**Hand-over after the customer visit: robot vacuum cleaner**

The customer sells household goods through discount chains and wants a round robot vacuum cleaner for flats with hard floors and short carpet. Its buyers have pets and long hair, and won't read a manual. It is a cheap product: 100,000 a year.

What they need:
- Body no more than 360 mm across (soft bristles may reach further) and 85 mm high, to get under kitchen units and beds.
- No more than 3 kg.
- 1.1 hours of cleaning per charge at an average 33 W, from a 14.4 V battery.
- 0.8 kPa of suction, and at least 0.25 m/s over the floor.
- Room for 0.3 litres of dust, reckoned at 0.1 kg.
- It must cross 5 mm door strips, stop at stairs, and notice furniture at a push of 5 N or less.
- The owner empties it and clears hair from it without tools.
- IEC 60335-2-2 applies.

It must use the customer's existing charging dock, which supplies 19 V. The dock's sprung contacts need two flat metal faces, 22.5 x 20 mm, at 82 mm centres. They lie 106 mm ahead of the body's middle and about 9 mm above the floor. The same supply also has a loose lead with a 5.5 x 2.1 mm plug, for homes without the dock.

The maker moulds and assembles small household appliances. Their toolroom accepts no more than two slides in any mould. Assembly is by hand, with electric screwdrivers.

## Design

I draw the robot on its back, the way its owner reaches the roller and brushes: top at z = 0, belly at 66, front toward -y. In use the floor lies at z = 74.7.

**What the brief loads**

At 2.6 kg the robot weighs 25.5 N. I estimate 9 N on each driven wheel and 7.5 N on a front caster. The 5 mm strip is the hard case. A 65 mm wheel that climbs it needs 9 N x 17.3 mm = 0.16 N m and a grip of 17.3 / 27.5 = 0.63. Cruising takes far less; I rate each wheel at 0.12 N m and allow a peak of 0.5.

The battery follows from the brief: 33 W x 1.1 h = 36.3 Wh, or 2.52 Ah at 14.4 V. Four 18650 cells of 2.6 Ah in series would give 37.4 Wh, only 3% more, with no reserve for ageing. I take 3.0 Ah cells of the same size, at a higher price: 43.2 Wh.

**Layout inside 75 mm**

A laser turret would let the robot map rooms. It takes about 20 mm, so at the 85 mm limit only 65 would remain for the body. My 65 mm tyres, with the shell over them, need 75. The turret also costs too much here. I use wheel encoders and a bumper instead.

Two driven wheels at 210 mm track and a swivel caster steer the robot without a steering gear. With its weight on the wheels, the axle lies 8.5 mm behind the middle, so the body turns within a circle of 2 x (160.5 + 8.5) = 338 mm.

The bin fills the rear segment and slides out backward. A bin lifted from above would need its own cover in the top. At the rear it stands directly behind the roller, and dirt passes through a 64 x 11.2 mm port. Air goes on through mesh, foam and a pleated filter, then by a flat duct to the blower and out of the side wall.

**Wheels that follow the floor**

Fixed wheels would lose drive whenever the belly rode up on a strip. A gearmotor on a vertical slide would move its leads with every bump. I put the motor on the axis of a swinging arm, so its plug moves only about 6 mm. The arm is 52.5 mm long and swings 27 degrees, which gives 24 mm of travel. Its gearcase lies outboard of the tyre.

With the wheel in, the spring pulls 10.7 N at a lever arm of 26.2 mm, and so takes 10.7 x 26.2 / 52.5 = 5.3 N of the wheel's 9. The arms therefore rest on their stops in normal running. A microswitch reports a dropped wheel.

**Three trains, shared gears**

| Drive | Motor | Ratio | Output | Needed | Available |
|---|---|---|---|---|---|
| Wheel | 3 W, 5,000 rpm | 54.8 | 91 rpm | 0.12 N m | 5.7 mN m x 54.8 x 0.75 = 0.23 |
| Side brush | 1 W, 5,000 rpm | 30.9 | 162 rpm | 0.03 N m | 1.9 mN m x 30.9 x 0.8 = 0.047 |
| Roller | 8 W, 6,700 rpm | 5.1 | 1,300 rpm | 0.04 N m | 11.4 mN m x 5.1 x 0.85 = 0.05 |

The wheel and brush drives share their pinion and first two gears, and the roller drive uses the second one again. All gears are acetal. A jammed wheel is the worst case: 0.5 N m at an 11.9 mm pitch radius is 42 N, and 42 / (5.5 x 0.7 x 0.28) = 39 MPa at the tooth root. Acetal bears that briefly, so the motor bridges limit the current to 0.58 A. The cluster gears turn on 2 mm steel pins; the wheel's steel axle turns in a bronze bush. Teeth, pins and journals are greased before the cases close.

**Getting hair and dirt off the floor**

Suction of 0.8 kPa alone won't lift hair from carpet. A 42 mm bristle roller reaches about 1.2 mm into the floor line, and two side brushes feed it from the edges. The roller has a solid ABS core with 90 stapled tufts. Flanges on its end caps keep thread away from the bearings. The guard unsnaps, and the roller tilts 9 degrees off its square drive.

The side brushes' arms stand only 3.5 mm above the floor, and stiff ones would catch on a 5 mm strip. Hub and arms are therefore one piece of soft TPE. Only the nylon core in its middle is stiff, and that stands 5.7 mm up. The core sits on the shaft's hexagon and snaps over a rubber ring at the shaft's end. A screw through the hub would need a driver; this brush pulls off by hand.

The blower's impeller has a 22.3 mm radius. At 15,000 rpm its rim runs at 35 m/s, and 1.2 x 35² = 1,470 Pa is the ideal pressure. I need 54% of that.

**Touching furniture and edges**

The front half of the body is a floating bumper with 3 mm of travel. Two sprung arms push it forward, and each cuts a light beam after 1 mm. Its slots fan out, so a glancing hit also drives it back. Infrared sensors behind a dark window look for obstacles and the dock.

Three sensors look down for stairs. In forward driving the middle one is 40 mm ahead of the caster's contact, which is 0.13 s of warning at full speed. Just after reversing, the caster still points forward, and only 25 mm remain.

**Materials and tools**

At this volume almost every plastic piece is injection moulded:
- PC-ABS for the 3 mm outer shells, which take knocks.
- ABS for carriers, the wheel arms' cases, the roller housing and ducts.
- Nylon for the brush and roller gearcases, the arm lids and the side brushes' cores.
- PC for the bin and windows, and TPE for the tyres, the side brushes and the floor lip. The tyres get a soft compound with a grip of at least 0.7.

Most walls get 0.5 to 2 degrees of draft. The slide limit shapes the bin's hinge: each claw has two outer jaws on one side of the pin and a middle jaw on the other, so it needs no slide. The roller housing and the bin lid use two slides each, the most of any mould. The wheels' axles and the caster stem are cold headed, the charging faces stamped, and gaskets die cut. Motors, blower, battery, sensors, switches and filter are bought.

**Wires, assembly and service**

One main board over the front half has sockets round its edge. The 19 V input reaches it through diodes, so the battery's voltage doesn't appear on the exposed pads. A 3 A fuse protects the pack.

Wheel modules, roller tray, brush drives and caster are built first and fitted to the chassis. Then come fan, duct, bumper arms and board. The top follows with the bumper already on it, and its leads have loops so that they can be plugged in before it closes. Battery, roller, guard and side brushes go in last, from below, where service also reaches them. The bin has a thumb catch, and its lid opens on two finger latches.

**Check against the brief**

- Width: met, 321 mm over the bumper against 360. Height: met, 75 mm against 85.
- Mass: 2.6 kg by estimate with wires, 2.7 with the dust, against 3; to be weighed.
- Running time: to be tested. On paper a new pack gives 43.2 / 33 = 1.31 h, which is 19% over the target. That is the reserve for ageing and for charge lost at this rate of discharge.
- Suction: to be tested with the filter fitted, as is pick-up on short carpet.
- Speed: met, 91 rpm x 204 mm = 0.31 m/s against 0.25.
- Bin: met for volume. About 12,300 mm² x 38 mm, less the filter box, is 0.4 litres against 0.3. Less than half of that lies below the inlet, so how full it gets in use is to be tested; if it takes less than 0.3 litres, the inlet has to sit higher.
- Door strip: to be tested, and the weakest point. The guard and the side brushes' hubs clear the floor by 5.7 mm. The caster needs a push of about 10 N, and to climb the strip themselves the tyres need a grip of 0.63. At 0.6 they would give 10.8 N and fail to climb; at the 0.7 of their soft compound they give 2 x 9 x 0.7 = 12.6 N and climb with little to spare. That compound may wear faster. If the robot still stalls, the tyres and the caster's barrel have to grow. The side brushes' arms stand only 3.5 mm up and may touch the strip first; they have to bend by 1.5 mm. Their tufts are glued into holes drilled in the soft TPE, and that hold has to be pull-tested. The walls round these holes are only 0.7 mm thick above and below and may tear under the drill; this is to be tried first.
- Stairs: to be tested. Nothing looks down at the rear, so reversing is kept short. The controller backs up no further than the encoders show it has just come straight forward; only from the dock, where it may have been put by hand, does it always back up 100 mm. That frees the contacts, 160.5 - 106 = 54.5 mm behind its front, and the body covered 157 - 8.5 = 148.5 mm of floor behind the axle. The turn that follows swings one wheel further back, so it is slow and stops if a wheel drops; this is to be tested at the edge of a stair. Going forward again, it must stop within the 25 mm left after reversing, or set off more slowly.
- Bumper: I estimate 2 to 4 N against 5; friction is to be tested.
- Dock and plug: met. The pads are 8.7 mm above the floor, 22.5 x 20 mm, at 82 mm centres and 106 mm ahead of the middle, and a 5.5 x 2.1 socket sits in the side wall.
- No tools: met for emptying the bin and clearing the roller. For hair under the side brushes, these clip on and pull off by hand; the hold of their rubber rings is to be tested. The caster's barrel snaps out; the pull it takes is open. The drive wheels are screwed on inside their gearcases, so clearing their axles isn't shown: they need a thread guard or a fixing that opens by hand.
- IEC 60335-2-2: to be tested.
- Slides: met, two at most where two are allowed. Cost: not costed. The 76 screws are a lot of hand work for a cheap product; parts and assembly have to be priced before release, and snaps should replace screws where they can.

Two more risks remain. A thread that stalls the roller can pull 180 N mm / 8.5 mm = 21 N on one tuft, and its staple's hold still has to be pull-tested. The wheel gearcases have no seal beyond their closed joint, so fine dust may reach the grease. The axle gear's end turns in an open hole in the lid, which needs a seal or cover.

design.py (build123d, millimetres) builds the pieces and their assembly, and ends with product, the parts list, where each made piece names the folder of its shop programs. Its other words: bodies: what moves as one, the first standing still; joins: how the copies of a body hold; joints: a tree, each at 0 in the pose drawn; after: joints that move first; holds_by: the pair that keeps a setting, or hand, or load; stops: copies that meet at the end of a range; couples: gears, screws, belts and cables; followers: pushed along until they touch; springs: their two ends; cables: drawn only; order: each copy with the way it comes from, and how far; show: about six seconds of the product at work; comes_out: pulls right out; limbs: a latch, tab or flap that bends as part of its piece; yearly: how many are made in a year; spec: the ratings, loads, sizes and flows of such a product; drives: what moves each axis; tools: tool points with their payload. Part 1 of 4:

FILE: design.py
"""Round robot vacuum cleaner, 320 mm. It lies on its back with its wheels sprung out
the top is at z = 0, the belly faces +z, the front is -y, and its own right is +x."""
import functools
import math

from build123d import *


# Mouldings
SKIN, WALL, THIN = 3, 2, 1.5  # walls of the large shells, of covers and ears, and of small cases
DRAFT, RIB_DRAFT = 1, 0.6
GAP = 0.2  # between a cover and its opening
LEAD = 0.3  # lead-in of a small bore
PILOT, CLEAR, BOSS, CUP = 1.75, 2.5, 4.4, 5.6  # for ST2.2 screws: hole, passage, boss, head recess
BIG_PILOT, BIG_CLEAR, BIG_BOSS = 2.3, 3.2, 6  # for ST2.9 screws
CUP_DEPTH = 2.4
SIDES, NAMES = (1, -1), {1: "right", -1: "left"}

# Chassis
BELLY, RIM_Z, LEDGE_Z, SEAM = 66, 52.5, 52, 50
BODY_R, FLAT_R, NOSE_R, LEDGE_R = 157, 130, 144, 152
SLOPE = (BELLY - RIM_Z) / (BODY_R - FLAT_R)
SPLIT_Y, LEDGE_Y = 11.5, -8  # where the rear rim and the front ledge end
APRON_Z, APRON_Y, FALL_Y = 63, -72, (-92, -112)  # the belly falls to a lower apron at the front
RAMP_X, RAMP_Y, RAMP_ANGLE = 54, -114, 14
ISLAND_X, ISLAND_Y = 28, -141.5
SKID_Y, SKID_ANGLE = -135.5, 28  # the island and the cliff bosses ride up a door sill
DISH_AT, DISH_R = (90, -87), (25, 30)
WELLS, WELL_D = [(s * x, y) for x, y in ((60, -118.5), (120, 73), (144, 20.5)) for s in SIDES], 9
WELL_Z = 18  # floor of the six deep screw wells
SPRUE_MARKS = [(-25.5, -57.7, BELLY), (73.5, -97.5, APRON_Z)]
BULGE_X, BULGE_W, BULGE_H = (80.5, 90), 20, 2.4
SPEAKER_AT, SPEAKER_PITCH, SPEAKER_HOLE, SPEAKER_ROWS = (128.8, 54), (2.4, 2.6), 1.1, (7, 6, 5, 4)
SPEAKER_D, SPEAKER_Z = 20, 51
CLIFFS, CLIFF_SIZE = [(0, -142.4, 0), (116.4, -86, 65), (-116.4, -86, -65)], (26, 8)
CLIFF_Z = 63.6
PAD_AT, PAD_SIZE, PAD_Z, PAD_T = (41, -106), (22.5, 20), BELLY, 0.4
PAD_LEG, PAD_BARB_Z = 5, (62.2, 59.2)

# Battery bay
HATCH_AT, HATCH_ANGLE, HATCH_SIZE = (23.6, -53.6), 12, (81, 49)
HATCH_SCREWS = [(-35.5, 17), (-0.5, -30)]
BAY_U, BAY_V, BAY_Z = (-31, 39), 20, 24
HATCH_HOOKS, HATCH_HOOK_W, HATCH_HOOK_L = (-8, 30), 10, 3  # two tongues hook under the belly, opposite the ear
CELL_D, PACK_L, PACK_PLUG = 18.6, 67, 30  # 18650 cells in their wrap

# Wheel suspension
TYRE_R, TYRE_X, TYRE_W, BLOCKS, BLOCK_H, BAND_W = 32.5, 96.5, 17, 44, 1.2, 2.5
RIM_R, HUB_DISH_R, TYRE_STRETCH = 29, 15, 0.65
TROUGH_R = TYRE_R + TYRE_STRETCH + 1.5  # the tyre grows as it is stretched over its rim
BEAD_W, BEAD_H = 4, 0.7  # a ring on the rim keeps the tyre from walking off
PIVOT = (-44, 44)  # y, z
ARM_L, ARM_ANGLE = 52.5, 25
ARM_TRAVEL = 27  # on its wheels the robot's weight swings the arms in to their stops
ARM_X, ARM_SEAM, ARM_W = 116, 11.5, 16
OPENING_X, OPENING_Y = (93, 117, 133.5), (-34, 22.5, 40)
OPENING_LAND, OPENING_BEVEL = 1, 30  # behind the tyre the opening's edge is bevelled inside, to clear its swing
PANEL_X, PANEL_Y = 69, (-22.5, -70.5)
PANEL_SCREWS = [(75.3, -29.4, BELLY - CUP_DEPTH), (80.2, -64.2, 61.2)]
CARRIER_SCREWS = [(120.5, 28.5, BELLY - CUP_DEPTH), (136, -55.5, 50.3)]
CARRIER_EAR = (86.5, -6, 58)
SLEEVE_D, SLEEVE_L, SLEEVE_PLAY = 28, 26, 0.24  # the saddle follows the sleeve's draft
CARRIER_T, CARRIER_FLOOR, TROUGH_X = SKIN, 24.5, 78
PLUG_WINDOW = (78.4, 86.5, -57.6, -37.5)  # x and y; the motor's plug swings in it with the arm
LEVER_L, LEVER_W, LEVER_ANGLE, LEVER_HOLE = 27, 7, -12, 2.2
ANCHOR_AT, ANCHOR_Z = (129, 20), 14
AXLE_D, AXLE_SQUARE, BUSH_D, BUSH_L, BUSH_FLANGE = 5, 3.4, 8, 8, (11, 1.5)

# Gears: module, teeth; pinions are shifted out and wheels in
SHIFT, BACKLASH, PIN_D, PIN_BORE = 0.3, 0.12, 2, 2.1
PINION = (0.5, 12)
FIRST = ((0.5, 36), (0.5, 14))
SECOND = ((0.5, 36), (0.6, 14))
THIRD = ((0.6, 38), (0.7, 13))
AXLE_GEAR, BRUSH_GEAR, IDLER, ROLLER_GEAR = (0.7, 34), (0.6, 56), (0.6, 34), (0.6, 24)
CASE_FLOOR, CASE_ROOF = 1.8, 14.3  # inside faces of the arm and brush gearcases
PINION_W, FIRST_W, SECOND_W = (2.2, 5.6), (2.5, 5.4, 9.1), (5.8, 8.7, 13.3)  # faces above the motor
THIRD_W, AXLE_GEAR_W = (2.8, 9.3, 13.3), (3.2, 8.7, 15.8)
SHAFT_END, SMALL_NOSE = 6, (6.4, 1.6, 2)  # end of the motors' shafts; boss, its height and shaft of a 300 or 370 motor
ARM_TRAIN_ANGLES = (-32, 28)
ARM_SCREWS = [(57, 16.6), (33, 12.8), (22, -15.3)]
WHEEL_MOTOR, WHEEL_MOTOR_HOLES = (24.4, 30.8), 17  # 370 can

# Side brushes
BRUSH_AT, BRUSH_ANGLES = (90, -91.5), (27, 114)
HUB_D, HUB_Z, HUB_TOP, HUB_WELL_Z = 26, 61.2, 69, 60
BRUSH_CORE, BRUSH_RING = (10, 13.2), (4, 1.2)  # the core's flats and flange; the O-ring's bore and thickness
SPOKE_R, SPOKE_W, SPOKE_H, SPOKE_Z, SPOKE_TILT = 28.5, 6.4, 4.4, 65, 8
SWEEP_R, TUFT_D, TUFT_ROOT, TUFT_FAN = 85, 3, 8, 11
BRUSH_CASE_Z, BRUSH_SHAFT_D, BRUSH_HEX = 33.5, 7, 6
BRUSH_EARS = [(22, 16), (22, -16), (62.5, 0)]
BRUSH_MOTOR, BRUSH_MOTOR_HOLES = (24.4, 14), 16  # 300 can

# Roller, its housing and guard
ROLLER_AT, ROLLER_R, CORE_D = (32, 55), 21, 17
CORE_X, ROWS, ROW_TUFTS, TUFT_PITCH, ROW_TWIST, ROW_ANGLE = (-71, 69), 3, 30, 4.5, 128, 202
GUARD_BAY_X, GUARD_BAY_Y = (-91, 80), 7
GUARD_X, GUARD_Y, GUARD_Z, GUARD_RAMP_Y = (-88.7, 76.7), (7.6, 64), 69, 18.5
MOUTH_X, MOUTH_Y = (-74.7, 72.7), (10.5, 52)
GUARD_MID, LIP_SCREW_Y, LIP_SCREW_PITCH, LATCH_X, LATCH_W = -1, 58.5, 40.7, 41, 14
LIP_Z = 74.4  # the lip skims the floor, which lies at 74.7
CHAMBER_R, HOUSING_T, HOUSING_Y, SHELF_Z = 22.3, SKIN, 66.5, 50
PORT_X, PORT_Z = 32, (37, 48.2)
HOUSING_EARS, HOUSING_EAR_Z = [(-78, 2), (30, 2), (-97, 56), (86, 56)], 58
DRIVE_ANGLE, DRIVE_X, DRIVE_SEAM, DRIVE_W = 222, 79, 8.5, 12
DRIVE_EARS, DRIVE_GEAR_W = [(27, 15.5), (27, -15.5)], (5.7, 9.8)
BLOCK_X, BLOCK_W, TAB_X = (-86, -77), 14, 49
ROLLER_MOTOR, ROLLER_MOTOR_HOLES, ROLLER_NOSE = (27.7, 38), 16, (10, 2.7, 2.3)  # 385 can with its boss and shaft
DRIVE_PAD = 1  # under that motor, to keep its boss off the gears
ROLLER_SQUARE, SQUARE_END, ROLLER_TILT = 5, 69.5, 9  # the roller is tilted to come off its square
BIN_PAD_AT, BIN_PAD_SIZE = (57, 62), (5, 6)  # x and z of the pad behind the housing, which keeps the bin from tipping

# Caster
CASTER_AT, CASTER_WELL_D, CASTER_R, CASTER_ANGLE, TRAIL = (0, -109.7), 50, 23, 51, 7.5
BARREL_R, BARREL_END_R, BARREL_L, BARREL_Z = 12.5, 9.6, 22, 62
CASTER_WELL_Z, STEM_D = 41.5, 4
SEAT_R, SEAT_BARB, SEAT_JAW, SEAT_SLIT = 1.52, 0.3, 0.9, 1  # each seat of the axle has one springy jaw

# Bumper
BUMPER_R, BUMPER_Y, BUMPER_TRAVEL = 160.5, 5.5, 3
STRIP_R, STRIP_Z = 149, (52.4, 55.2)
STRIP_SCREWS = [(s * x, y) for x, y in ((155.8, -0.5), (113.2, -108.4), (27.5, -153)) for s in SIDES]
BUMPER_LIP_R, TONGUE_X, TONGUE_Y, TONGUE_W = 153.5, 42, -133, 14
SIDE_TRAVEL = 2  # the tongues' slots fan out, so that a glancing hit also drives the bumper back
REST_ANGLE, REST_R, REST_Y = -7, (151.3, 155), (-26, -10)  # a rib at each end of the bumper lies on a shelf of the chassis
WINDOW_X, WINDOW_Z, EYE_ANGLES = 100, (17, 33), (-28, 0, 28)
WINDOW_T, WINDOW_SUNK = 1.2, 0.4  # the window lies behind the face that hits
FEELER_AT, FEELER_TIP_X, FEELER_Z, FEELER_SPRING_X = (24, -138), 72, (40, 44), 42
FEELER_FRONT, FEELER_STOP_X = -1.4, (46, 51)  # the arm's front face, and the post that it rests on
BARRIER_AT, BARRIER_EAR, BARRIER_W = (76, -123), (76, -114.5), 6.4
BEAM_Y, BUMPER_TRIP = -125.5, 1  # the flag cuts the beam after a third of its stroke

# Top shell
TOP_R, TOP_EDGE, TRIM_R, TRIM_T = 150, 6, 124, 2.5
BUTTON_AT, BUTTON_D = (0, -86), 22
SWITCH_ANGLE, SWITCH_W, SWITCH_Z = 160, 40, 27
VENT_ANGLES, VENT_W, VENT_Z = range(12, 32, 2), 2.6, 28

# Dust bin
BIN_BAY_X, BIN_BAY_Y, WING_X, WING_Y = 105.6, 67, 113, 107.7
BIN_X, BIN_Y, BIN_R, BIN_FLAT_R = 104.7, 68.5, 154.2, 128
NICHE_X, NICHE_Y, CATCH_SCREW, BIN_GATE = (24, 35), 128, (0, 139.3), (0, 100)
SKIRT_RIB_X, SKIRT_END_X = 100, 34.8
GROOVE_Z, GROOVE_ANGLE = 46.5, 28  # the bin is bevelled inside the lid's skirt, where a fingertip hooks the latches
BIN_Z, LID_Z, LID_RIM, CATCH_T = 22, 5.6, 27.5, 1.7
HINGE_AT, HINGE_X, HINGE_D, HINGE_W, HINGE_SWING = (65.1, 24.5), 72, 2.4, 8, 195  # y and z of the lid's hinge, which opens until wall meets wall
CLAW_R, JAW_W, CHEEK_R, CHEEK_W = 3.15, 2.4, 2, 2.2  # the lid's claws snap on pins between the cheeks of the bin
SNAP_X, SNAP_W, SNAP_SLIT, SNAP_Z = 64, 14, 1.4, (24, 45, RIM_Z)  # root, barb and tip of the lid's two finger latches
SEAL_T, SEAL_LAND, TRAY_Z = 2, 1.2, (18, 20.5)  # the lid squeezes the seal by a quarter on a narrow land of the bin's rim
FILTER_X, FILTER_Y, FILTER_Z = 60, (78, 116), (15.5, 27)
CATCH_Y, CATCH_Z, CATCH_TRAVEL, CATCH_RAMP = (146, 149.2), (10, 24), 3, 28
STEM_X, GUIDE_X, CATCH_RIB_X = (4, 8), 9.9, 14  # the catch's two stems, their guides, and the ribs behind its bar
THUMB_X, THUMB_Y, GRIP_Z = 10, 153, (34, 47)  # the thumb's hollow in the catch, and the finger hole under it

# Fan, duct and main board
FAN_AT, FAN_R, FAN_Z, FAN_EYE = (-40, -22), 29, (22, 40, 53), 26
FAN_EAR_R, FAN_EAR_ANGLES = 34, (10, 140, 245)
DUCT_W, DUCT_Z = 40, (6, 20.5)
DUCT_LIP, DUCT_LIP_T = 3.3, 1.2  # the duct's lid ends in a lip, which reaches the edge of the bin's outlet
BOARD_X, BOARD_Y, BOARD_Z, BOARD_T = 72, (-117, -55), 15.2, 1.6
BOARD_HOLES = [(s * 45, y) for y in (-60, -112) for s in SIDES]
SOCKETS = {  # on the board's edge: x, y, and the way that the mouth faces
    **{name: (x, BOARD_Y[1], 90) for name, x in (("left wheel", -60), ("switch panel", -31), ("fan", -13), ("roller", 13), ("battery", 30), ("right wheel", 60))},
    **{name: (x, BOARD_Y[0], 270) for name, x in (("left eye", -35), ("front cliff", -24), ("middle eye", -13), ("pads", 24), ("right eye", 35))},
    **{f"{side} {name}": (s * BOARD_X, y, 90 - 90 * s) for s, side in NAMES.items() for name, y in (("cliff", -80.5), ("brush", -91.5), ("barrier", -102))},
    "speaker": (BOARD_X, -71, 0)}


# Sketches and features

def polar(r, angle, at=(0, 0)):
    return at[0] + r * math.cos(math.radians(angle)), at[1] + r * math.sin(math.radians(angle))


def tan(angle):
    return math.tan(math.radians(angle))


def outline(points, r=0):
    """A polygon; a third number in a point, or r, rounds its corner."""
    area = sum(a[0] * b[1] - b[0] * a[1] for a, b in zip(points, [*points[1:], points[0]]))
    face = Face(Wire.make_polygon([p[:2] for p in (points if area > 0 else points[::-1])]))
    for p in points:
        if radius := p[2] if len(p) > 2 else r:
            face = face.fillet_2d(radius, [face.vertices().sort_by_distance((*p[:2], 0))[0]])
    return face


def rect(x0, x1, y0, y1, r=0):
    return outline([(x0, y0), (x1, y0), (x1, y1), (x0, y1)], r)


def centred(size, grow=0, r=0):
    return rect(-size[0] / 2 - grow, size[0] / 2 + grow, -size[1] / 2 - grow, size[1] / 2 + grow, r)


def disc(r, at=(0, 0)):
    return Face(Wire.make_circle(r, Plane(origin=(*at[:2], 0))))


def slot(a, b, width):
    """A bar with round ends about the points a and b."""
    angle = math.degrees(math.atan2(b[1] - a[1], b[0] - a[0]))
    p = lambda at, turn: polar(width / 2, angle + turn, at)
    return Face(Wire([Edge.make_line(p(a, -90), p(b, -90)), Edge.make_three_point_arc(p(b, -90), p(b, 0), p(b, 90)),
                      Edge.make_line(p(b, 90), p(a, 90)), Edge.make_three_point_arc(p(a, 90), p(a, 180), p(a, 270))]))


def regular(sides, across_flats):
    return outline([polar(across_flats / 2 / math.cos(math.pi / sides), (k + 0.5) * 360 / sides) for k in range(sides)])


def merged(first, *others):
    return first.fuse(*others).clean().faces()[0]


def prism(sketch, z0, z1, draft=0, on=Plane.XY):
    """The sketch extruded from z0 to z1; it narrows on the way by draft."""
    solid = Solid.extrude(Pos(0, 0, z0) * sketch.faces()[0], (0, 0, z1 - z0))
    if draft:
        sides = [f for f in solid.faces() if abs(f.normal_at().Z) < 0.5]
        solid = solid.draft(sides, Plane((0, 0, z0), z_dir=(0, 0, z1 - z0)), draft)
    return solid if on == Plane.XY else solid.moved(Location(on))


def block(x0, x1, y0, y1, z0, z1, draft=0):
    return prism(rect(x0, x1, y0, y1), z0, z1, draft)


def peg(at, d, root, tip, draft=RIB_DRAFT, on=Plane.XY):
    """A round post or core pin, d across at its tip."""
    plane, h = Plane(on.from_local_coords((*at[:2], root)), x_dir=on.x_dir, z_dir=on.z_dir * (tip - root)), abs(tip - root)
    return Solid.make_cone(d / 2 + h * tan(draft), d / 2, h, plane) if draft else Solid.make_cylinder(d / 2, h, plane)


def rod(at, d, z0, z1, on=Plane.XY):
    return peg(at, d, z0, z1, 0, on)


def turned(profile, at=(0, 0)):
    """A profile of (radius, z) points revolved about the upright through at."""
    face = outline(profile) if isinstance(profile, list) else profile
    return Solid.revolve(face.moved(Location(Plane.XZ)), 360, Axis.Z).rotate(Axis.Z, 97).moved(Pos(*at[:2]))


def rib(a, b, root, tip, t=1.2):
    return prism(slot(a, b, t), tip, root, -RIB_DRAFT)


def pilot(at, mouth, floor, d=PILOT):
    """The cored hole of a thread-forming screw or a bush, with its lead-in."""
    way = math.copysign(1, floor - mouth)
    return turned([(0, mouth - way * 0.3), (d / 2 + 0.35, mouth - way * 0.3), (d / 2 + 0.35, mouth), (d / 2, mouth + way * 0.4),
                   (d / 2 - abs(floor - mouth) * tan(0.52), floor), (0, floor)], at)


def bore(at, d, mouth, floor, lead=LEAD):
    """A straight hole with a lead-in at its mouth."""
    way, r = math.copysign(1, floor - mouth), d / 2
    return turned([(0, mouth - way * 0.1), (r + lead, mouth - way * 0.1), (r + lead, mouth), (r, mouth + way * lead), (r, floor), (0, floor)], at)


def cut(*solids):
    add(list(solids), mode=Mode.SUBTRACT)


def keep(solid):
    add(solid, mode=Mode.INTERSECT)


def join(*solids):
    add(list(solids))


def handed(side, shape):
    """The shape as drawn for the right side, or its mirror image for the left."""
    return shape if side > 0 else shape.mirror(Plane.YZ)


def both(*shapes):
    return [handed(s, shape) for shape in shapes for s in SIDES]


def placed(where, point):
    return tuple((where * Pos(*point)).position)


# Gear trains

def teeth(gear, shift):
    """An involute wheel of 20 degrees, its first tooth on +x."""
    m, z = gear
    pitch, root, tip = m * z / 2, m * (z / 2 - 1.25 + shift), m * (z / 2 + 1 + shift)
    base = pitch * math.cos(math.radians(20))
    involute = lambda r: math.sqrt((r / base) ** 2 - 1) - math.acos(base / r)
    half = lambda r: math.degrees((math.pi / 2 + 2 * shift * tan(20) - BACKLASH) / z + involute(pitch) - involute(max(r, base)))
    edges = []
    for k in range(z):
        at = lambda r, way, k=k: polar(r, k * 360 / z + way * half(r))
        edges += [Edge.make_three_point_arc(at(root, -1), at(pitch + m * shift, -1), at(tip, -1)), Edge.make_line(at(tip, -1), at(tip, 1)),
                  Edge.make_three_point_arc(at(tip, 1), at(pitch + m * shift, 1), at(root, 1)), Edge.make_line(at(root, 1), at(root, -1, k + 1))]
    return Face(Wire(edges))


def centres(a, b):
    return a[0] * (a[1] + b[1]) / 2


def tip_r(gear):
    return gear[0] * (gear[1] / 2 + 1)


def meshed(spots, stages):
    """The turn of each shaft of a train at which all its teeth engage."""
    turns = [0]
    for a, b, (driver, driven) in zip(spots, spots[1:], stages):
        way = math.degrees(math.atan2(b[1] - a[1], b[0] - a[0]))
        turns.append(way + 180 + 180 / driven[1] - (turns[-1] - way) * driver[1] / driven[1])
    return turns


def arm_train():
    first = polar(centres(*ARM_STAGES[0]), ARM_TRAIN_ANGLES[0])
    second = polar(centres(*ARM_STAGES[1]), ARM_TRAIN_ANGLES[1], first)
    a, b, c = centres(*ARM_STAGES[2]), centres(*ARM_STAGES[3]), math.dist(second, (ARM_L, 0))
    way = math.atan2(-second[1], ARM_L - second[0]) - math.acos((a * a + c * c - b * b) / (2 * a * c))
    return [(0, 0), first, second, polar(a, math.degrees(way), second), (ARM_L, 0)]


def straight_train(stages):
    """Shafts in a row along x, from the motor to the output at the origin."""
    return [(sum(centres(*s) for s in stages[k:]), 0) for k in range(len(stages) + 1)]


ARM_STAGES = [(PINION, FIRST[0]), (FIRST[1], SECOND[0]), (SECOND[1], THIRD[0]), (THIRD[1], AXLE_GEAR)]  # 54.8 : 1
BRUSH_STAGES = [*ARM_STAGES[:2], (SECOND[1], BRUSH_GEAR)]  # 30.9 : 1
ROLLER_STAGES = [(PINION, SECOND[0]), (SECOND[1], IDLER), (IDLER, ROLLER_GEAR)]  # 5.1 : 1
ARM_SHAFTS, BRUSH_SHAFTS, ROLLER_SHAFTS = arm_train(), straight_train(BRUSH_STAGES), straight_train(ROLLER_STAGES)

FAN_EARS = [polar(FAN_EAR_R, a, FAN_AT) for a in FAN_EAR_ANGLES]
ROLLER = Location(Plane((0, *ROLLER_AT), x_dir=(0, 1, 0), z_dir=(1, 0, 0)))
CASTER = Location((*CASTER_AT, 0), (0, 0, CASTER_ANGLE))
SWITCH_PANEL = Location(Plane((*polar(TOP_R, SWITCH_ANGLE), (SWITCH_Z + SEAM) / 2), x_dir=(*polar(1, SWITCH_ANGLE + 90), 0), z_dir=(*polar(1, SWITCH_ANGLE), 0)))
HATCH = Location((*HATCH_AT, 0), (0, 0, HATCH_ANGLE))
CLIFF_PLACES = [Location((x, y, 0), (0, 0, angle)) for x, y, angle in CLIFFS]
BRUSH_UNITS = {s: Location((s * BRUSH_AT[0], BRUSH_AT[1], BRUSH_CASE_Z), (0, 0, 90 + 90 * s)) for s in SIDES}
ARM_UNITS = {s: Location(Plane((s * ARM_X, *PIVOT), x_dir=(0, *polar(1, ARM_ANGLE)), z_dir=(s, 0, 0))) for s in SIDES}
DRIVE_UNIT = Location(Plane((DRIVE_X, *ROLLER_AT), x_dir=(0, *polar(1, DRIVE_ANGLE)), z_dir=(1, 0, 0)))


# The chassis and its covers

def dome(flat_r, d):
    """The flat of the belly and the cone round it, d under the outer face."""
    far = BUMPER_R + 10
    return turned([(0, -5), (far, -5), (far, BELLY - d * math.hypot(1, SLOPE) - (far - flat_r) * SLOPE),
                   (flat_r - d * (math.hypot(1, SLOPE) - 1) / SLOPE, BELLY - d), (0, BELLY - d)])


def skid(y, z):
    """What a ramp takes off that falls toward the front from an edge at y and z."""
    return prism(outline([(y + 2, z + 2 * tan(SKID_ANGLE)), (y - 12, z - 12 * tan(SKID_ANGLE)), (y - 12, z + 2)]), -40, 40, on=Plane.YZ)


def ledge(r):
    """The shelf that the bumper slides on; its edge is bevelled, for the strip to ride over."""
    return turned([(0, SEAM), (r, SEAM), (r - 0.04, LEDGE_Z - 0.8), (r - 1.2, LEDGE_Z), (0, LEDGE_Z)])


@functools.cache
def belly(d):
    """The body of the chassis, d under its outer face."""
    far, low = BUMPER_R + 5, SEAM - d
    with BuildPart() as rim:
        join(prism(disc(BODY_R - d) & rect(-far, far, SPLIT_Y + d, far), low, BELLY + 5, DRAFT))
        join(prism(disc(NOSE_R - d).rotate(Axis.Z, 90), low, BELLY + 5, DRAFT))
    with BuildPart() as body:
        join(dome(FLAT_R, d), block(-far, far, -far, APRON_Y - d, 40, APRON_Z - d, DRAFT))
        fall = (BELLY - APRON_Z) / (FALL_Y[0] - FALL_Y[1])
        cut(prism(outline([(FALL_Y[0] + 1 / fall, BELLY + 1 - d), (FALL_Y[1], APRON_Z - d), (-far, APRON_Z - d), (-far, BELLY + 1)]), -far, far, on=Plane.YZ))
        ramp = outline([(RAMP_Y + 2, APRON_Z - d + 2 * tan(RAMP_ANGLE)), (-far, APRON_Z - d - (far + RAMP_Y) * tan(RAMP_ANGLE)), (-far, BELLY)])
        cut(prism(ramp, -far, far, on=Plane.YZ) & block(-RAMP_X - d, RAMP_X + d, -far - 5, RAMP_Y + 1, APRON_Z, 40, 3))
        cut(*both(turned([(0, APRON_Z - d), (DISH_R[0] + d / 4, APRON_Z - d), (DISH_R[1] + d / 4 + 2.5, BELLY + 1.5 - d), (0, BELLY + 1.5 - d)], DISH_AT)))
        join(prism(rect(d - ISLAND_X, ISLAND_X - d, ISLAND_Y + d, -70, 7), BELLY - d, 45, -2) - skid(SKID_Y + d * tan(SKID_ANGLE / 2), BELLY - d))
        keep(rim.part)
    return body.part


def inside_chassis(d):
    """What lies more than d under the chassis' outer face, down through the whole robot."""
    return belly(d) + rod((0, 0), 2 * BUMPER_R, -5, SEAM)


def hatch_outline(grow):
    (u, v), ear = HATCH_SCREWS[1], 5 + grow
    face = merged(centred(HATCH_SIZE, grow, 5 + grow), slot((u, v), (u, v + 10), 2 * ear))
    return face.fillet_2d(3 - grow, [face.vertices().sort_by_distance((u + s * ear, -HATCH_SIZE[1] / 2 - grow, 0))[0] for s in SIDES])


def hatch_slots():
    """For each tongue of the hatch: the notch in its seat, and the room under the belly."""
    edge, w, low = HATCH_SIZE[1] / 2 + GAP + 0.1, HATCH_HOOK_W / 2 + 0.5, BELLY - SKIN - THIN - 1.3
    return [[block(u - w, u + w, BAY_V - 1, edge, BELLY + 1, low, RIB_DRAFT).moved(HATCH) for u in HATCH_HOOKS],
            [block(u - w, u + w, edge - 0.2, edge + 5, low, BELLY - SKIN, RIB_DRAFT).moved(HATCH) for u in HATCH_HOOKS]]


def chassis_pockets(g):
    """The hollows in the belly; with g, the bumps that they make inside."""
    up, thin = BELLY + 2, g * THIN / WALL
    pockets = [peg(at, WELL_D + 2 * thin - 2 * (BELLY - WELL_Z) * tan(DRAFT), up, WELL_Z - g, DRAFT) for at in WELLS]
    pockets += [peg(CASTER_AT, CASTER_WELL_D - 0.8 + 2 * g, up, CASTER_WELL_Z - g, DRAFT)]
    pockets += both(peg(BRUSH_AT, HUB_D + 2.4 + 2 * thin, up, HUB_WELL_Z - g, 2))
    pockets += [prism(centred(CLIFF_SIZE, thin, 1 + thin), LEDGE_Z - g, up, -RIB_DRAFT).moved(at) for at in CLIFF_PLACES]
    pockets += both(*[peg(at, CUP - 0.6 + 1.2 * g, up, at[2] - thin) for at in CARRIER_SCREWS])
    pockets += [prism(hatch_outline(GAP + g), BELLY - WALL - g, up, -2).moved(HATCH),
                prism(rect(BAY_U[0] - g, BAY_U[1] + g, -BAY_V - g, BAY_V + g, 3 + g), up, BAY_Z - g, RIB_DRAFT).moved(HATCH),
                peg((HATCH_SCREWS[1][0] - 1.5, HATCH_SCREWS[1][1] - 3), 9 + 2 * thin, up, BELLY - 3.2 - thin, 2).moved(HATCH)]
    return pockets


def bin_bay(g):
    return block(-BIN_BAY_X - g, BIN_BAY_X + g, BIN_BAY_Y - g, BUMPER_R + 10, BELLY + 2, LID_RIM + 0.3 - (g < SKIN), RIB_DRAFT)


def panel_outline(g):
    """The side panel's edge, moved out by g."""
    (x0, _, x2), y0 = OPENING_X, OPENING_Y[0]
    return outline([(PANEL_X - g, PANEL_Y[0] + g, 7), (x0, PANEL_Y[0] + g), (x0, y0), (x2 + g, y0), (x2 + g, -44), (125 + g, -64 - g),
                    (110, PANEL_Y[1] - g), (PANEL_X - g, PANEL_Y[1] - g, 7)])


def wheel_opening():
    (x0, x1, x2), (y0, y1, y2) = OPENING_X, OPENING_Y
    return merged(outline([(x0, y0), (x2, y0), (x2, y1), (x1, y1), (x1, y2, 2), (x0, y2, 2)]), panel_outline(0))


def opening_bevel():
    (x0, x1, _), y, z = OPENING_X, OPENING_Y[2], BELLY - OPENING_LAND
    bevel = outline([(y - 1, z), (y, z), (y + SKIN * tan(OPENING_BEVEL), z - SKIN), (y - 1, z - SKIN)])
    return prism(bevel, x0, x1, on=Plane.YZ) & block(x0 + 2, x1 - 2, y - 2, y + 5, z, z - SKIN, -DRAFT)


def bulge(d):
    """The low hump over the roller's last gear."""
    r = (BULGE_W ** 2 / 4 + BULGE_H ** 2) / (2 * BULGE_H)
    return rod((ROLLER_AT[0], BELLY + BULGE_H - r), 2 * (r - d), 70, 100, Plane.YZ) & block(BULGE_X[0] - 3 * d, BULGE_X[1] - d, 0, 60, BELLY - 1 - 2 * d, BELLY + 5, 5)


def pad_legs(grow=0):
    return [(PAD_AT[0], PAD_AT[1] + s * (PAD_SIZE[1] / 2 + grow)) for s in SIDES]


def speaker_holes():
    """Rows that follow the rim, the longest innermost."""
    r, angle, (across, along) = math.hypot(*SPEAKER_AT), math.degrees(math.atan2(SPEAKER_AT[1], SPEAKER_AT[0])), SPEAKER_PITCH
    return [polar(r + (row - 1.25) * across, angle + math.degrees((k - (n - 1) / 2) * along / r)) for row, n in enumerate(SPEAKER_ROWS) for k in range(n)]


def chassis_posts():
    """Screw posts inside the chassis: place, and height of the tip."""
    posts = [(placed(unit, (*at, 0)), BRUSH_CASE_Z + ARM_W) for unit in BRUSH_UNITS.values() for at in BRUSH_EARS]
    posts += [(at, BOARD_Z) for at in BOARD_HOLES] + [(at, FAN_Z[0] + WALL) for at in FAN_EARS]
    posts += [(at, HOUSING_EAR_Z) for at in HOUSING_EARS] + [(placed(HATCH, (*at, 0)), BELLY - 11.5) for at in HATCH_SCREWS]
    for s in SIDES:
        posts += [((s * CARRIER_EAR[0], CARRIER_EAR[1]), CARRIER_EAR[2]), ((s * FEELER_AT[0], FEELER_AT[1]), FEELER_Z[0] - 0.3),
                  ((s * BARRIER_EAR[0], BARRIER_EAR[1]), FEELER_Z[1] + 2)]
    return posts


# Ribs of the chassis: from, to, and the height of the crest
CHASSIS_RIBS = [((-66, -3), (-66, -42), 48), ((-66, -42), (-66, -66), 22), ((-66, -66), (-58, -72), 22), ((-58, -72), (-5, -72), 22), ((-30, -72), (-30, -40.5), 57), ((-66, -22), (-60.5, -22), 48),
                ((2, -14), (80, -14), 48), ((22, -14), (22, -32.5), 48), ((36, -14), (36, -29.5), 48), *[((x, -14), (x, 4), 54) for x in (22, 38, 64)]]
CHASSIS_RIB_PAIRS = [((26, -103), (58, -103), 52), ((58, -113.5), (58, -84), 52), ((107, 73), (114.7, 73), 30), ((107, 66), (107, 48), 52), ((107, 48), (116, 48), 52)]


def make_chassis():
    top, posts = BELLY + 1, chassis_posts()
    seat_y, in_hatch = FEELER_AT[1] + 14, [placed(HATCH, (*at, 0)) for at in HATCH_SCREWS]
    with BuildPart() as inner:
        join(*chassis_pockets(WALL), bin_bay(SKIN))
        join(*[peg(at, BOSS, top, tip) for at, tip in posts])
        join(*[rib(polar(4, a, at), polar(-4, a, at), top, tip + 8, 1) for at, tip in posts if tip < FAN_Z[1] - 10 for a in (0, 90)])
        join(peg(CASTER_AT, STEM_D + 4, CASTER_WELL_Z - 1, CASTER_WELL_Z - 9))  # bearing of the caster's stem
        notch = block(FAN_AT[0] - 5, FAN_AT[0] + 5, FAN_AT[1] - 25, FAN_AT[1], FAN_Z[1], FAN_Z[2] + 5, DRAFT)
        join(peg(FAN_AT, 42, top, FAN_Z[1] + 3) - peg(FAN_AT, 38.2, FAN_Z[1], top + 1) - notch)  # the fan's cradle, notched for its wires
        join(peg(SPEAKER_AT, SPEAKER_D + 1.4, top, SPEAKER_Z) - peg(SPEAKER_AT, SPEAKER_D - 1.6, SPEAKER_Z - 1, top + 1))
        join(*both(peg(FEELER_AT, BOSS + 2, top, FEELER_Z[1] + GAP),  # shoulder under each bumper arm
                   rib((FEELER_SPRING_X - 3.7, seat_y + 0.7), (FEELER_SPRING_X + 3.7, seat_y + 0.7), top, FEELER_Z[0] - 2, 1.4),  # its spring's seat
                   *[rib((FEELER_SPRING_X + s * 3.7, seat_y + 0.7), (FEELER_SPRING_X + s * 3.7, seat_y - 3), top, FEELER_Z[0] - 2) for s in SIDES],
                   rib((FEELER_SPRING_X, seat_y + 0.7), (FEELER_SPRING_X, seat_y - 3), top, sum(FEELER_Z) / 2 + 2.7)))
        join(*both(rib(*[(x, FEELER_AT[1] + FEELER_FRONT - 0.75) for x in FEELER_STOP_X], SEAM + 1, FEELER_Z[0], 1.4),  # the arm's stop, and the barrier's fences
                   *[rib(*[(BARRIER_AT[0] + s * (BARRIER_W / 2 + 0.85), BARRIER_AT[1] + y) for y in (-3, 5)], top, FEELER_Z[1] - 0.5, 1.4) for s in SIDES]))
        join(*[peg(at, BIG_BOSS + 3.2, WELL_Z - 1, WELL_Z - WALL - 2.5) - bore(at, BIG_BOSS + 0.3, WELL_Z - WALL - 2.5, WELL_Z - WALL, 0.7) for at in WELLS])  # sockets for the top shell's posts
        join(*[rib(a, b, top, z, THIN) for a, b, z in CHASSIS_RIBS], *both(*[rib(a, b, top, z, THIN) for a, b, z in CHASSIS_RIB_PAIRS]))
        join(block(-9, 9, CLIFFS[0][1] + 5, CASTER_AT[1] - CASTER_WELL_D / 2 + 1, top, SEAM, RIB_DRAFT), rib(in_hatch[0], placed(HATCH, (BAY_U[0], HATCH_SCREWS[0][1], 0)), top, BELLY - 11, 3.6))
        keep(inside_chassis(WALL / 2).fuse(*both(prism(centred(PAD_SIZE, -2).moved(Pos(PAD_AT)), 55, PAD_Z - WALL))))
        keep(rod((0, 0), 2 * BODY_R - 5.6, 0, SEAM) + rod((0, 0), 2 * BODY_R, SEAM, top))
    with BuildPart() as chassis:
        join(belly(0), ledge(LEDGE_R) & block(-BUMPER_R, BUMPER_R, -BUMPER_R, LEDGE_Y, SEAM, BELLY, 2), ledge(REST_R[1]) & block(-BUMPER_R, BUMPER_R, *REST_Y, SEAM, BELLY, 2))
        join(*[(prism(centred(CLIFF_SIZE, 2.2, 3), SEAM, CLIFF_Z - 0.2, DRAFT) - skid(-CLIFF_SIZE[1] / 2 - 0.3, CLIFF_Z - 0.2)).moved(at) for at in CLIFF_PLACES], bulge(0))
        join(*both(prism(centred(PAD_SIZE, -PAD_T - 0.5, 2).moved(Pos(PAD_AT)), PAD_Z - PAD_T, APRON_Z - 1.5, -2)))
        cut(belly(SKIN), bulge(THIN), *both(prism(centred(PAD_SIZE, -3, 1).moved(Pos(PAD_AT)), 55, PAD_Z - PAD_T - WALL, 2)))
        join(inner.part)
        cut(*chassis_pockets(0), bin_bay(0))
        cut(*both(prism(wheel_opening(), BELLY + 1, 52.5, RIB_DRAFT), opening_bevel()))
        cut(*both(block(ARM_X, ARM_X + ARM_W, PIVOT[0] - SLEEVE_D / 2, PIVOT[0], SEAM - 1, 56, DRAFT) & peg((0, 0), 2 * (NOSE_R - WALL) - 1, SEAM - 1, 56, DRAFT)))  # room for the arms
        cut(block(*GUARD_BAY_X, GUARD_BAY_Y, BIN_BAY_Y + 5, BELLY + 4, 20, RIB_DRAFT))
        cut(prism(rect(DRIVE_X - 3, DRIVE_X + DRIVE_W + 0.4, ROLLER_AT[0] - 8, ROLLER_AT[0] + 6), BELLY - SKIN - 0.5, BELLY - 1.1, 5))  # room for the roller's gearcase
        cut(block(-WING_X - 0.6, WING_X + 0.6, WING_Y - 1.1, BUMPER_R, BELLY, 20, RIB_DRAFT))
        cut(*[prism(slot(at, (at[0], at[1] + BUMPER_TRAVEL), BOSS + 2.4), SEAM - 1, LEDGE_Z + 0.3) for at in STRIP_SCREWS[2:]])
        cut(*[rod(at, BIG_CLEAR, WELL_Z - 3, WELL_Z + 1) for at in WELLS], *both(*[rod(at, CLEAR, at[2] - 2, at[2] + 1) for at in CARRIER_SCREWS]))
        cut(*both(rod(BRUSH_AT, BRUSH_SHAFT_D + 1.5, HUB_WELL_Z - 3, HUB_WELL_Z + 1)), rod(CASTER_AT, STEM_D + GAP, CASTER_WELL_Z - 10, CASTER_WELL_Z + 1))
        cut(*[prism(centred((10, 5), r=1), SEAM - 1, LEDGE_Z + 1).moved(at) for at in CLIFF_PLACES])
        cut(*both(*[prism(centred((PAD_LEG, 1.1), 0.15).moved(Pos(at)), BELLY + 1, 58, RIB_DRAFT) for at in pad_legs(-0.45)]))
        cut(*[peg(at, SPEAKER_HOLE, BELLY, 53) for at in speaker_holes()], *[peg(at, 3.5, at[2] + 1, at[2] - 0.5, 20) for at in SPRUE_MARKS])
        cut(*[room for rooms in hatch_slots() for room in rooms])
        cut(prism(slot((PACK_PLUG, -4), (PACK_PLUG, 4), 8), BAY_Z - 3, BAY_Z + 1).moved(HATCH))  # way for the battery's plug
        cut(*[pilot(at, tip, BELLY - THIN if tip > SEAM else min(tip + 14, APRON_Z - 3)) for at, tip in posts if at not in in_hatch and at != BOARD_HOLES[0]], pilot(BOARD_HOLES[0], BOARD_Z, BAY_Z - 1))
        cut(*[peg(at, CUP + 1.6, BELLY, BELLY - CUP_DEPTH - 1.2, 0) for at in in_hatch], *[pilot(at, BELLY - CUP_DEPTH - 1.2, BELLY - 10.2) for at in in_hatch])
    return chassis.part


def make_battery_hatch():
    floor, edge, under = BELLY - CUP_DEPTH, HATCH_SIZE[1] / 2, BELLY - SKIN - 0.05
    tongue = outline([(edge - 2, BELLY - 1), (edge - 1.9, under - THIN), (edge + HATCH_HOOK_L, under - THIN), (edge + HATCH_HOOK_L - 0.05, under - 0.6),
                      (edge + HATCH_HOOK_L - 1, under), (edge - 0.1, under), (edge - 0.1, BELLY - 1)])
    with BuildPart() as hatch:
        join(prism(hatch_outline(0), BELLY - WALL, BELLY, 2))
        join(*[peg(at, CUP + 1.2, BELLY - 1, floor - 1.2, 0) for at in HATCH_SCREWS])
        join(*[prism(tongue, u - HATCH_HOOK_W / 2, u + HATCH_HOOK_W / 2, on=Plane.YZ) for u in HATCH_HOOKS])
        join(*[rib((BAY_U[0] + 4, s * (BAY_V - 3)), (BAY_U[1] - 3, s * (BAY_V - 3)), BELLY - 1, BELLY - WALL - 5) for s in SIDES])  # beside the cells
        cut(*[peg(at, CUP - 0.8, BELLY + 1, floor, 2) for at in HATCH_SCREWS], *[rod(at, CLEAR, floor - 2, floor + 1) for at in HATCH_SCREWS])
    return hatch.part


def saddle_r(x):
    """The radius of the arm's bearing, which narrows inward as its sleeve does."""
    return (SLEEVE_D + SLEEVE_PLAY) / 2 - (ARM_X - x) * tan(RIB_DRAFT)


def side_panel(side):
    """Closes the motor's trough, and holds the gear arm in its saddle with two caps."""
    with BuildPart() as under:
        join(*[peg(at, CUP + 2.6, BELLY, at[2] - THIN) for at in PANEL_SCREWS])
        join(*[rib((x, PIVOT[0] - 11.5), (x, PIVOT[0] + 8.5), BELLY, PIVOT[1] + 9, 1.4) for x in (ARM_X - SLEEVE_L + 2, ARM_X - 4)])
        cut(peg(PIVOT, 2 * saddle_r(TROUGH_X), ARM_X, TROUGH_X, on=Plane.YZ))
        keep(belly(WALL / 2))
    with BuildPart() as panel:
        join(prism(panel_outline(-GAP - 0.1), SEAM + 2, BELLY + 1))
        keep(belly(0))
        cut(belly(SKIN))
        join(under.part)
        cut(*[peg(at, CUP, BELLY + 1, at[2], 2) for at in PANEL_SCREWS], *[rod(at, CLEAR, at[2] - 2, at[2] + 1) for at in PANEL_SCREWS])
        if side < 0:
            mirror(about=Plane.YZ, mode=Mode.REPLACE)
    return panel.part


def make_right_panel():
    return side_panel(1)


def make_left_panel():
    return side_panel(-1)


# Gears

def motor_pinion(shaft_d):
    """Pressed on the shaft's knurl, until its vented cap meets the shaft's end."""
    face, seat = PINION_W[1] - PINION_W[0], SHAFT_END - PINION_W[0]
    with BuildPart() as gear:
        extrude(teeth(PINION, SHIFT), amount=face)
        join(peg((0, 0), 4.4, face, seat + 1, 2))
        cut(bore((0, 0), shaft_d - 0.08, 0, seat), rod((0, 0), 1, seat, seat + 2))
    return gear.part


def make_pinion():
    return motor_pinion(SMALL_NOSE[2])


def make_roller_pinion():
    return motor_pinion(ROLLER_NOSE[2])


def web(gear, hub_d, face, floor):
    """The recess between a wheel's hub and its rim."""
    r, lean = tip_r(gear) - 2.6 * gear[0] - THIN, abs(floor - face) * tan(3)
    return turned([(hub_d / 2, face), (r, face), (r - lean, floor), (hub_d / 2 + lean, floor)])


def cluster(gears, wheel, pinion):
    """A wheel and the pinion that turns with it, between the given faces."""
    with BuildPart() as gear:
        join(prism(teeth(gears[0], -SHIFT), *wheel), prism(teeth(gears[1], SHIFT), *pinion))
        cut(web(gears[0], 5.6, wheel[0], wheel[0] + (wheel[1] - wheel[0]) * 0.45), bore((0, 0), PIN_BORE, min(*wheel, *pinion), ARM_W))
    return gear.part


def make_first_gear():
    return cluster(FIRST, FIRST_W[:2], FIRST_W[1:])


def make_second_gear():
    return cluster(SECOND, SECOND_W[:2], SECOND_W[1:])


def make_third_gear():
    return cluster(THIRD, THIRD_W[:0:-1], THIRD_W[:2])


AXLE_SCREW_Z = AXLE_GEAR_W[1] + 2.2  # a screw draws the gear against the axle's shoulder


def make_axle_gear():
    low, high, end = AXLE_GEAR_W
    with BuildPart() as gear:
        join(prism(teeth(AXLE_GEAR, -SHIFT), low, high), peg((0, 0), 7, high, end), rod((0, 0), 7.6, low - 0.6, low))
        cut(web(AXLE_GEAR, 7.6, low, low + 1.7), web(AXLE_GEAR, 7.6, high, high - 1.7))
        cut(prism(regular(4, AXLE_SQUARE - 0.04), 0, high + 1), rod((0, 0), 2.3, high, end), peg((0, 0), 4.6, end + 1, AXLE_SCREW_Z))
    return gear.part


# The wheel's gear arm: x along the arm, z outward along the swing axis

def arm_outline(g):
    """The room that the gears need, grown by g."""
    radii = [WHEEL_MOTOR_HOLES / 2 + 3, *(tip_r(driven) + 0.5 for _, driven in ARM_STAGES)]
    band = outline([(0, 7 + g), (ARM_L, 7 + g), (ARM_L, -9 - g), (0, -9 - g)])
    return merged(band, *[disc(r + g, at) for r, at in zip(radii, ARM_SHAFTS)])

def arm_shell(z0, z1, pivot_r):
    """The outside of the case or the lid, from their seam."""
    ears = [slot(at, polar(3, math.degrees(math.atan2(-at[1], x - at[0])), at), 5.2) for at, x in zip(ARM_SCREWS, (ARM_L, 35, 22))]
    return prism(merged(arm_outline(THIN), disc(pivot_r), *ears), z0, z1, DRAFT)


def arm_lid_slope(d):
    """The lid falls away toward the pivot, to pass under the chassis' rim."""
    return prism(outline([(5, ARM_W - d), (-16, ARM_W - 3.6 - d), (-16, ARM_W + 1), (8, ARM_W + 1)]), -30, 30, on=Plane.XZ)


def arm_motor_holes():
    return [polar(s * WHEEL_MOTOR_HOLES / 2, ARM_TRAIN_ANGLES[0] + 90) for s in SIDES]


LEVER_EYE, BUSH_Z = polar(LEVER_L, LEVER_ANGLE - 90), CASE_FLOOR + 0.6 - BUSH_L
FINGER, FINGER_W = [polar(LEVER_W / 2 - THIN, LEVER_ANGLE, polar(r, LEVER_ANGLE - 90)) for r in (12.5, LEVER_L + 1)], 3  # presses the drop switch


def hook_room():
    """The finger steps back from the lever's eye, where the spring is hooked in."""
    return peg(LEVER_EYE, 11, ARM_SEAM + 1, ARM_SEAM - WALL, 3)


def arm_case(side):
    first, second, third, axle = ARM_SHAFTS[1:]
    seats = [(first, FIRST_W[0]), (second, SECOND_W[0]), (third, THIRD_W[0])]
    with BuildPart() as case:
        join(arm_shell(ARM_SEAM, 0, SLEEVE_D / 2 + 0.25), prism(slot(*FINGER, FINGER_W), ARM_SEAM, 4, RIB_DRAFT))
        join(peg((0, 0), SLEEVE_D - 2 * SLEEVE_L * tan(RIB_DRAFT), 0, -SLEEVE_L), peg(axle, BUSH_D + 3.4, 0.5, BUSH_Z + BUSH_FLANGE[1]))
        cut(prism(arm_outline(0), ARM_SEAM + 1, CASE_FLOOR, DRAFT), peg((0, 0), WHEEL_MOTOR[0] + 0.3, -SLEEVE_L - 1, 0), hook_room())
        join(*[peg(at, 4, 1, top - GAP) for at, top in seats])
        cut(*[bore(at, PIN_D - 0.03, top - GAP, 0.9) for at, top in seats], pilot(axle, BUSH_Z + BUSH_FLANGE[1], CASE_FLOOR + 0.1, BUSH_D))
        cut(bore((0, 0), SMALL_NOSE[0] + 0.1, 0, 3), *[rod(at, 2.8, -1, 3) for at in arm_motor_holes()], *[pilot(at, ARM_SEAM, 1.2) for at in ARM_SCREWS])
        if side < 0:
            mirror(about=Plane.XZ, mode=Mode.REPLACE)
    return case.part


def arm_lid(side):
    first, second, third, axle = ARM_SHAFTS[1:]
    seats = [(first, FIRST_W[2]), (second, SECOND_W[2]), (third, THIRD_W[2])]
    with BuildPart() as lid:
        join(arm_shell(ARM_SEAM, ARM_W, SLEEVE_D / 2 - 0.5))
        cut(arm_lid_slope(0))
        root = outline([(-6, -11.5), (6, -11.5), (LEVER_W / 2 - 0.1, -18.5), (0.1 - LEVER_W / 2, -18.5)]).rotate(Axis.Z, LEVER_ANGLE)
        join(prism(merged(slot(polar(15, LEVER_ANGLE - 90), LEVER_EYE, LEVER_W), root), ARM_SEAM, ARM_SEAM + 3))  # the spring's lever, which also stops the arm
        cut(prism(arm_outline(0), ARM_SEAM - 1, CASE_ROOF, DRAFT) - arm_lid_slope(THIN - 0.2))
        join(*[peg(at, 4, CASE_ROOF + 0.5, end + GAP) for at, end in seats])
        cut(*[bore(at, PIN_D - 0.02, end + GAP, ARM_W - 0.9) for at, end in seats], bore(axle, 7.3, CASE_ROOF, ARM_W + 1), rod(LEVER_EYE, LEVER_HOLE, 5, ARM_W))
        cut(*[rod(at, CLEAR, 5, ARM_W + 1) for at in ARM_SCREWS], *[prism(disc(3.4, at), ARM_W + 1, ARM_W - 2, 3) for at in ARM_SCREWS])
        if side < 0:
            mirror(about=Plane.XZ, mode=Mode.REPLACE)
    return lid.part


def make_right_arm_case():
    return arm_case(1)


def make_left_arm_case():
    return arm_case(-1)


def make_right_arm_lid():
    return arm_lid(1)


def make_left_arm_lid():
    return arm_lid(-1)


def lever_stops():
    """Where the spring's lever meets the ends of its slot in the carrier: wheel in, wheel out."""
    drop = PIVOT[1] - CARRIER_FLOOR + CARRIER_T
    return [PIVOT[0] + drop * tan(a) + s * (LEVER_W / 2 / math.cos(math.radians(a)) + 0.02) for s, a in ((-1, LEVER_ANGLE + ARM_ANGLE - ARM_TRAVEL), (1, LEVER_ANGLE + ARM_ANGLE))]


def carrier_room(g):
    """The hollows of the wheel carrier for tyre, arm and motor, grown by g."""
    up, axle = BELLY + 1, polar(ARM_L, ARM_ANGLE - ARM_TRAVEL, PIVOT)

    def section(at, r, x):
        (y, z), lean = at, (up - at[1]) * tan(RIB_DRAFT)
        sides = Wire.make_polygon([(y + r, z), (y + r + lean, up), (y - r - lean, up), (y - r, z)], close=False)
        return Plane.YZ.offset(x) * Wire([Edge.make_three_point_arc((y - r, z), (y, z - r), (y + r, z)), *sides.edges()])

    def trough(at, radius, x0, x1):
        return Solid.make_loft([section(at, radius(x) + g, x) for x in (60, 140)], ruled=True) & block(x0, x1, -80, 80, up, 0, RIB_DRAFT)
    return [trough(axle, lambda x: TROUGH_R, TYRE_X - 2.4 - g, TYRE_X + TYRE_W + 3.3 + g),
            block(ARM_X - 0.7 - g, ARM_X + ARM_W + 1.2 + g, PIVOT[0] - SLEEVE_D / 2 - 1.05 - g, axle[0] + 17 + g, up, CARRIER_FLOOR - g, RIB_DRAFT),
            trough(PIVOT, saddle_r, TROUGH_X - g, ARM_X + 3)]


def carrier_ears():
    """Place, face toward the belly, and the point of the wall that each ear grows from."""
    (a, b), (c, d) = PANEL_SCREWS, CARRIER_SCREWS
    return [(a, a[2] - THIN, (77, -30)), (b, b[2] - THIN, (80.2, -60)), (c, c[2] - THIN, (119.5, 27.5)), (d, d[2] - THIN, (135.8, -55))]


def carrier_notches():
    """The rim steps down to each ear."""
    return [block(at[0] - 6, at[0] + 6, at[1] - 7, at[1] + (13 if face < SEAM else 7), BELLY, face, DRAFT) for at, face, _ in carrier_ears()]


SWITCH_SIZE, SWITCH_HOLES, SWITCH_LEVER = (12.8, 6.5, 5.8), 6.5, 5.8  # D2F with a hinge lever, whose pressed face stands 5.8 from the holes
SWITCH_AT = (119.2, placed(ARM_UNITS[1], (*FINGER[1], 0))[1] + FINGER_W / 2 + SWITCH_LEVER, CARRIER_FLOOR - CARRIER_T - SWITCH_SIZE[2] / 2)


def wheel_carrier(side):
    under = CARRIER_FLOOR - CARRIER_T
    with BuildPart() as carrier:
        join(*carrier_room(CARRIER_T), block(TYRE_X - 4.3, ARM_X, PIVOT[0] + SLEEVE_D / 2 - 1, PIVOT[0] + SLEEVE_D / 2 + 5.25, BELLY, PIVOT[1] - 4, RIB_DRAFT))
        keep(inside_chassis(SKIN + 0.1))
        cut(*carrier_notches(), block(TROUGH_X, ARM_X + ARM_W, -40, 60, 0, UNDER_TRIM + 0.3))
        join(*[prism(slot(at, root, BOSS + 0.4), face, face - 7, DRAFT) for at, face, root in carrier_ears()])
        join(prism(slot(CARRIER_EAR, (TYRE_X - 2, CARRIER_EAR[1]), 7), CARRIER_EAR[2], CARRIER_EAR[2] - WALL, 2))
        join(peg(ANCHOR_AT, BOSS, under + 1, ANCHOR_Z), *[rib((ANCHOR_AT[0] + s * 4.2, -18), (ANCHOR_AT[0] + s * 4.2, ANCHOR_AT[1] + 5), under + 1, under - 5, 1.4) for s in SIDES])  # ribs beside the spring
        join(*[peg((SWITCH_AT[0] + s * SWITCH_HOLES / 2, SWITCH_AT[1]), 1.85, under + 1, under - SWITCH_SIZE[2] - 1) for s in SIDES])  # the switch's pegs, drawn before they are headed over
        cut(*carrier_room(0), block(TYRE_X - 2.1, ARM_X + 1, -33, -20, BELLY, PIVOT[1] + 3, RIB_DRAFT))  # the saddle's rear wall ends under the tyre's swing
        cut(block(ARM_X + 3.2, ARM_X + ARM_SEAM + 3.6, *lever_stops(), under - 1, CARRIER_FLOOR + 1))
        cut(prism(rect(*PLUG_WINDOW, 1), PIVOT[1] - 1, 20, RIB_DRAFT))
        cut(*[pilot(at, face, face - 6) for at, face, _ in carrier_ears()], rod(CARRIER_EAR, CLEAR, 50, 60))
        cut(pilot(ANCHOR_AT, ANCHOR_Z, under + 0.5))
        if side < 0:
            mirror(about=Plane.YZ, mode=Mode.REPLACE)
    return carrier.part


def make_right_carrier():
    return wheel_carrier(1)


def make_left_carrier():
    return wheel_carrier(-1)


# The wheel: z from its inner face outward

AXLE_HEAD, AXLE_NECK, HUB_BORE = 4.5, 13.7, 4.9  # the knurled seat of the axle in the hub


def rim_line(r):
    """The seat of the tyre, from the wheel's inner face outward."""
    mid, lean = TYRE_W / 2, TYRE_W / 2 * tan(RIB_DRAFT)
    half = [(r - lean, 0), (r, mid - BEAD_W / 2), (r + BEAD_H - 0.02, mid - BEAD_W / 2 + BEAD_H)]
    return [*half, (r + BEAD_H, mid), *[(x, TYRE_W - z) for x, z in half[::-1]]]


def make_wheel_hub(drilled=True):
    lean, r = TYRE_W * tan(RIB_DRAFT), RIM_R - 1.8
    with BuildPart() as hub:
        join(turned([(0, AXLE_HEAD), (HUB_DISH_R - 1.5, AXLE_HEAD), (HUB_DISH_R, 0.8), (RIM_R - 0.5, 0), (RIM_R - lean / 2, 0.5), *rim_line(RIM_R)[1:],
                     (r + lean, TYRE_W), (r, WALL), (HUB_DISH_R + 1.3, WALL + 0.7), (HUB_DISH_R, AXLE_HEAD + WALL), (4.8, AXLE_HEAD + WALL), (4.68, AXLE_NECK), (0, AXLE_NECK)]))
        join(*[rib(polar(4.5, a), polar(r + 0.6, a), WALL - 0.4, AXLE_NECK - 1) - rod((0, 0), 2 * HUB_DISH_R + 0.2, 0, AXLE_HEAD + 1) for a in range(0, 360, 60)])
        cut(rod((0, 0), HUB_BORE, 0, AXLE_NECK) if drilled else peg((0, 0), HUB_BORE - 0.5, 0, AXLE_NECK), *[peg(polar(10, a), 2.4, 2, AXLE_HEAD + 0.8, 3) for a in range(30, 360, 120)])
    return hub.part


def make_tyre():
    pitch, mid = 360 / BLOCKS, TYRE_W / 2
    groove = outline([(TYRE_R - BLOCK_H, -0.45), (TYRE_R + 1, -0.8), (TYRE_R + 1, 0.8), (TYRE_R - BLOCK_H, 0.45)])
    with BuildPart() as tyre:
        join(turned([*rim_line(RIM_R - TYRE_STRETCH)[::-1], (TYRE_R - BLOCK_H - 0.3, 0), (TYRE_R, 1), (TYRE_R, mid - BAND_W / 2), (TYRE_R - 0.25, mid - BAND_W / 2 + 0.2),
                     (TYRE_R - 0.25, mid + BAND_W / 2 - 0.2), (TYRE_R, mid + BAND_W / 2), (TYRE_R, TYRE_W - 1), (TYRE_R - BLOCK_H - 0.3, TYRE_W)]))
        cut(*[prism(groove.rotate(Axis.Z, (k + row / 2) * pitch), *span) for k in range(BLOCKS)
              for row, span in enumerate(((-1, mid - BAND_W / 2 + 0.4), (mid + BAND_W / 2 - 0.4, TYRE_W + 1)))])
    return tyre.part


AXLE_SHOULDER = ARM_X - TYRE_X + AXLE_GEAR_W[0] - 0.6
AXLE_END = AXLE_SHOULDER + 7
AXLE_TAP, AXLE_DRILL = 3.6, 4.6  # M2


def make_axle(tapped=True):
    with BuildPart() as axle:
        join(turned([(0, AXLE_HEAD - 1.8), (3.5, AXLE_HEAD - 1.8), (4, AXLE_HEAD - 1.3), (4, AXLE_HEAD), (0, AXLE_HEAD)]))
        join(rod((0, 0), AXLE_D - 0.04, AXLE_HEAD, AXLE_SHOULDER))
        join(prism(regular(4, AXLE_SQUARE), AXLE_SHOULDER, AXLE_END))
        if tapped:
            cut(rod((0, 0), 2, AXLE_END - AXLE_TAP, AXLE_END), turned([(0, AXLE_END - AXLE_DRILL - 0.5), (0.8, AXLE_END - AXLE_DRILL), (0.8, AXLE_END), (0, AXLE_END)]))
    return axle.part


def tube(outer, bore, length):
    with BuildPart() as part:
        with BuildSketch():
            Circle(outer / 2)
            Circle(bore / 2, mode=Mode.SUBTRACT)
        extrude(amount=length)
    return part.part


def make_axle_bush():
    r, hole, (flange, t) = BUSH_D / 2, AXLE_D / 2, BUSH_FLANGE
    with BuildPart() as bush:
        join(turned([(hole + LEAD, 0), (flange / 2, 0), (flange / 2, t), (r, t), (r, BUSH_L - LEAD), (r - LEAD, BUSH_L), (hole, BUSH_L), (hole, LEAD)]))
    return bush.part


# Side brushes. The gearcase has z = 0 at the motor's face and the brush's axis at its origin.

def brush_outline(g):
    motor = BRUSH_SHAFTS[0]
    return merged(rect(0, motor[0], -10.6 - g, 10.6 + g), disc(tip_r(BRUSH_GEAR) + 0.5 + g), disc(BRUSH_MOTOR_HOLES / 2 + 3 + g, motor))


def brush_ears():
    return [slot(at, (min(at[0], BRUSH_SHAFTS[0][0] + 14.5), at[1] * 0.88), 6.4) for at in BRUSH_EARS]


def brush_motor_holes():
    return [(BRUSH_SHAFTS[0][0], s * BRUSH_MOTOR_HOLES / 2) for s in SIDES]
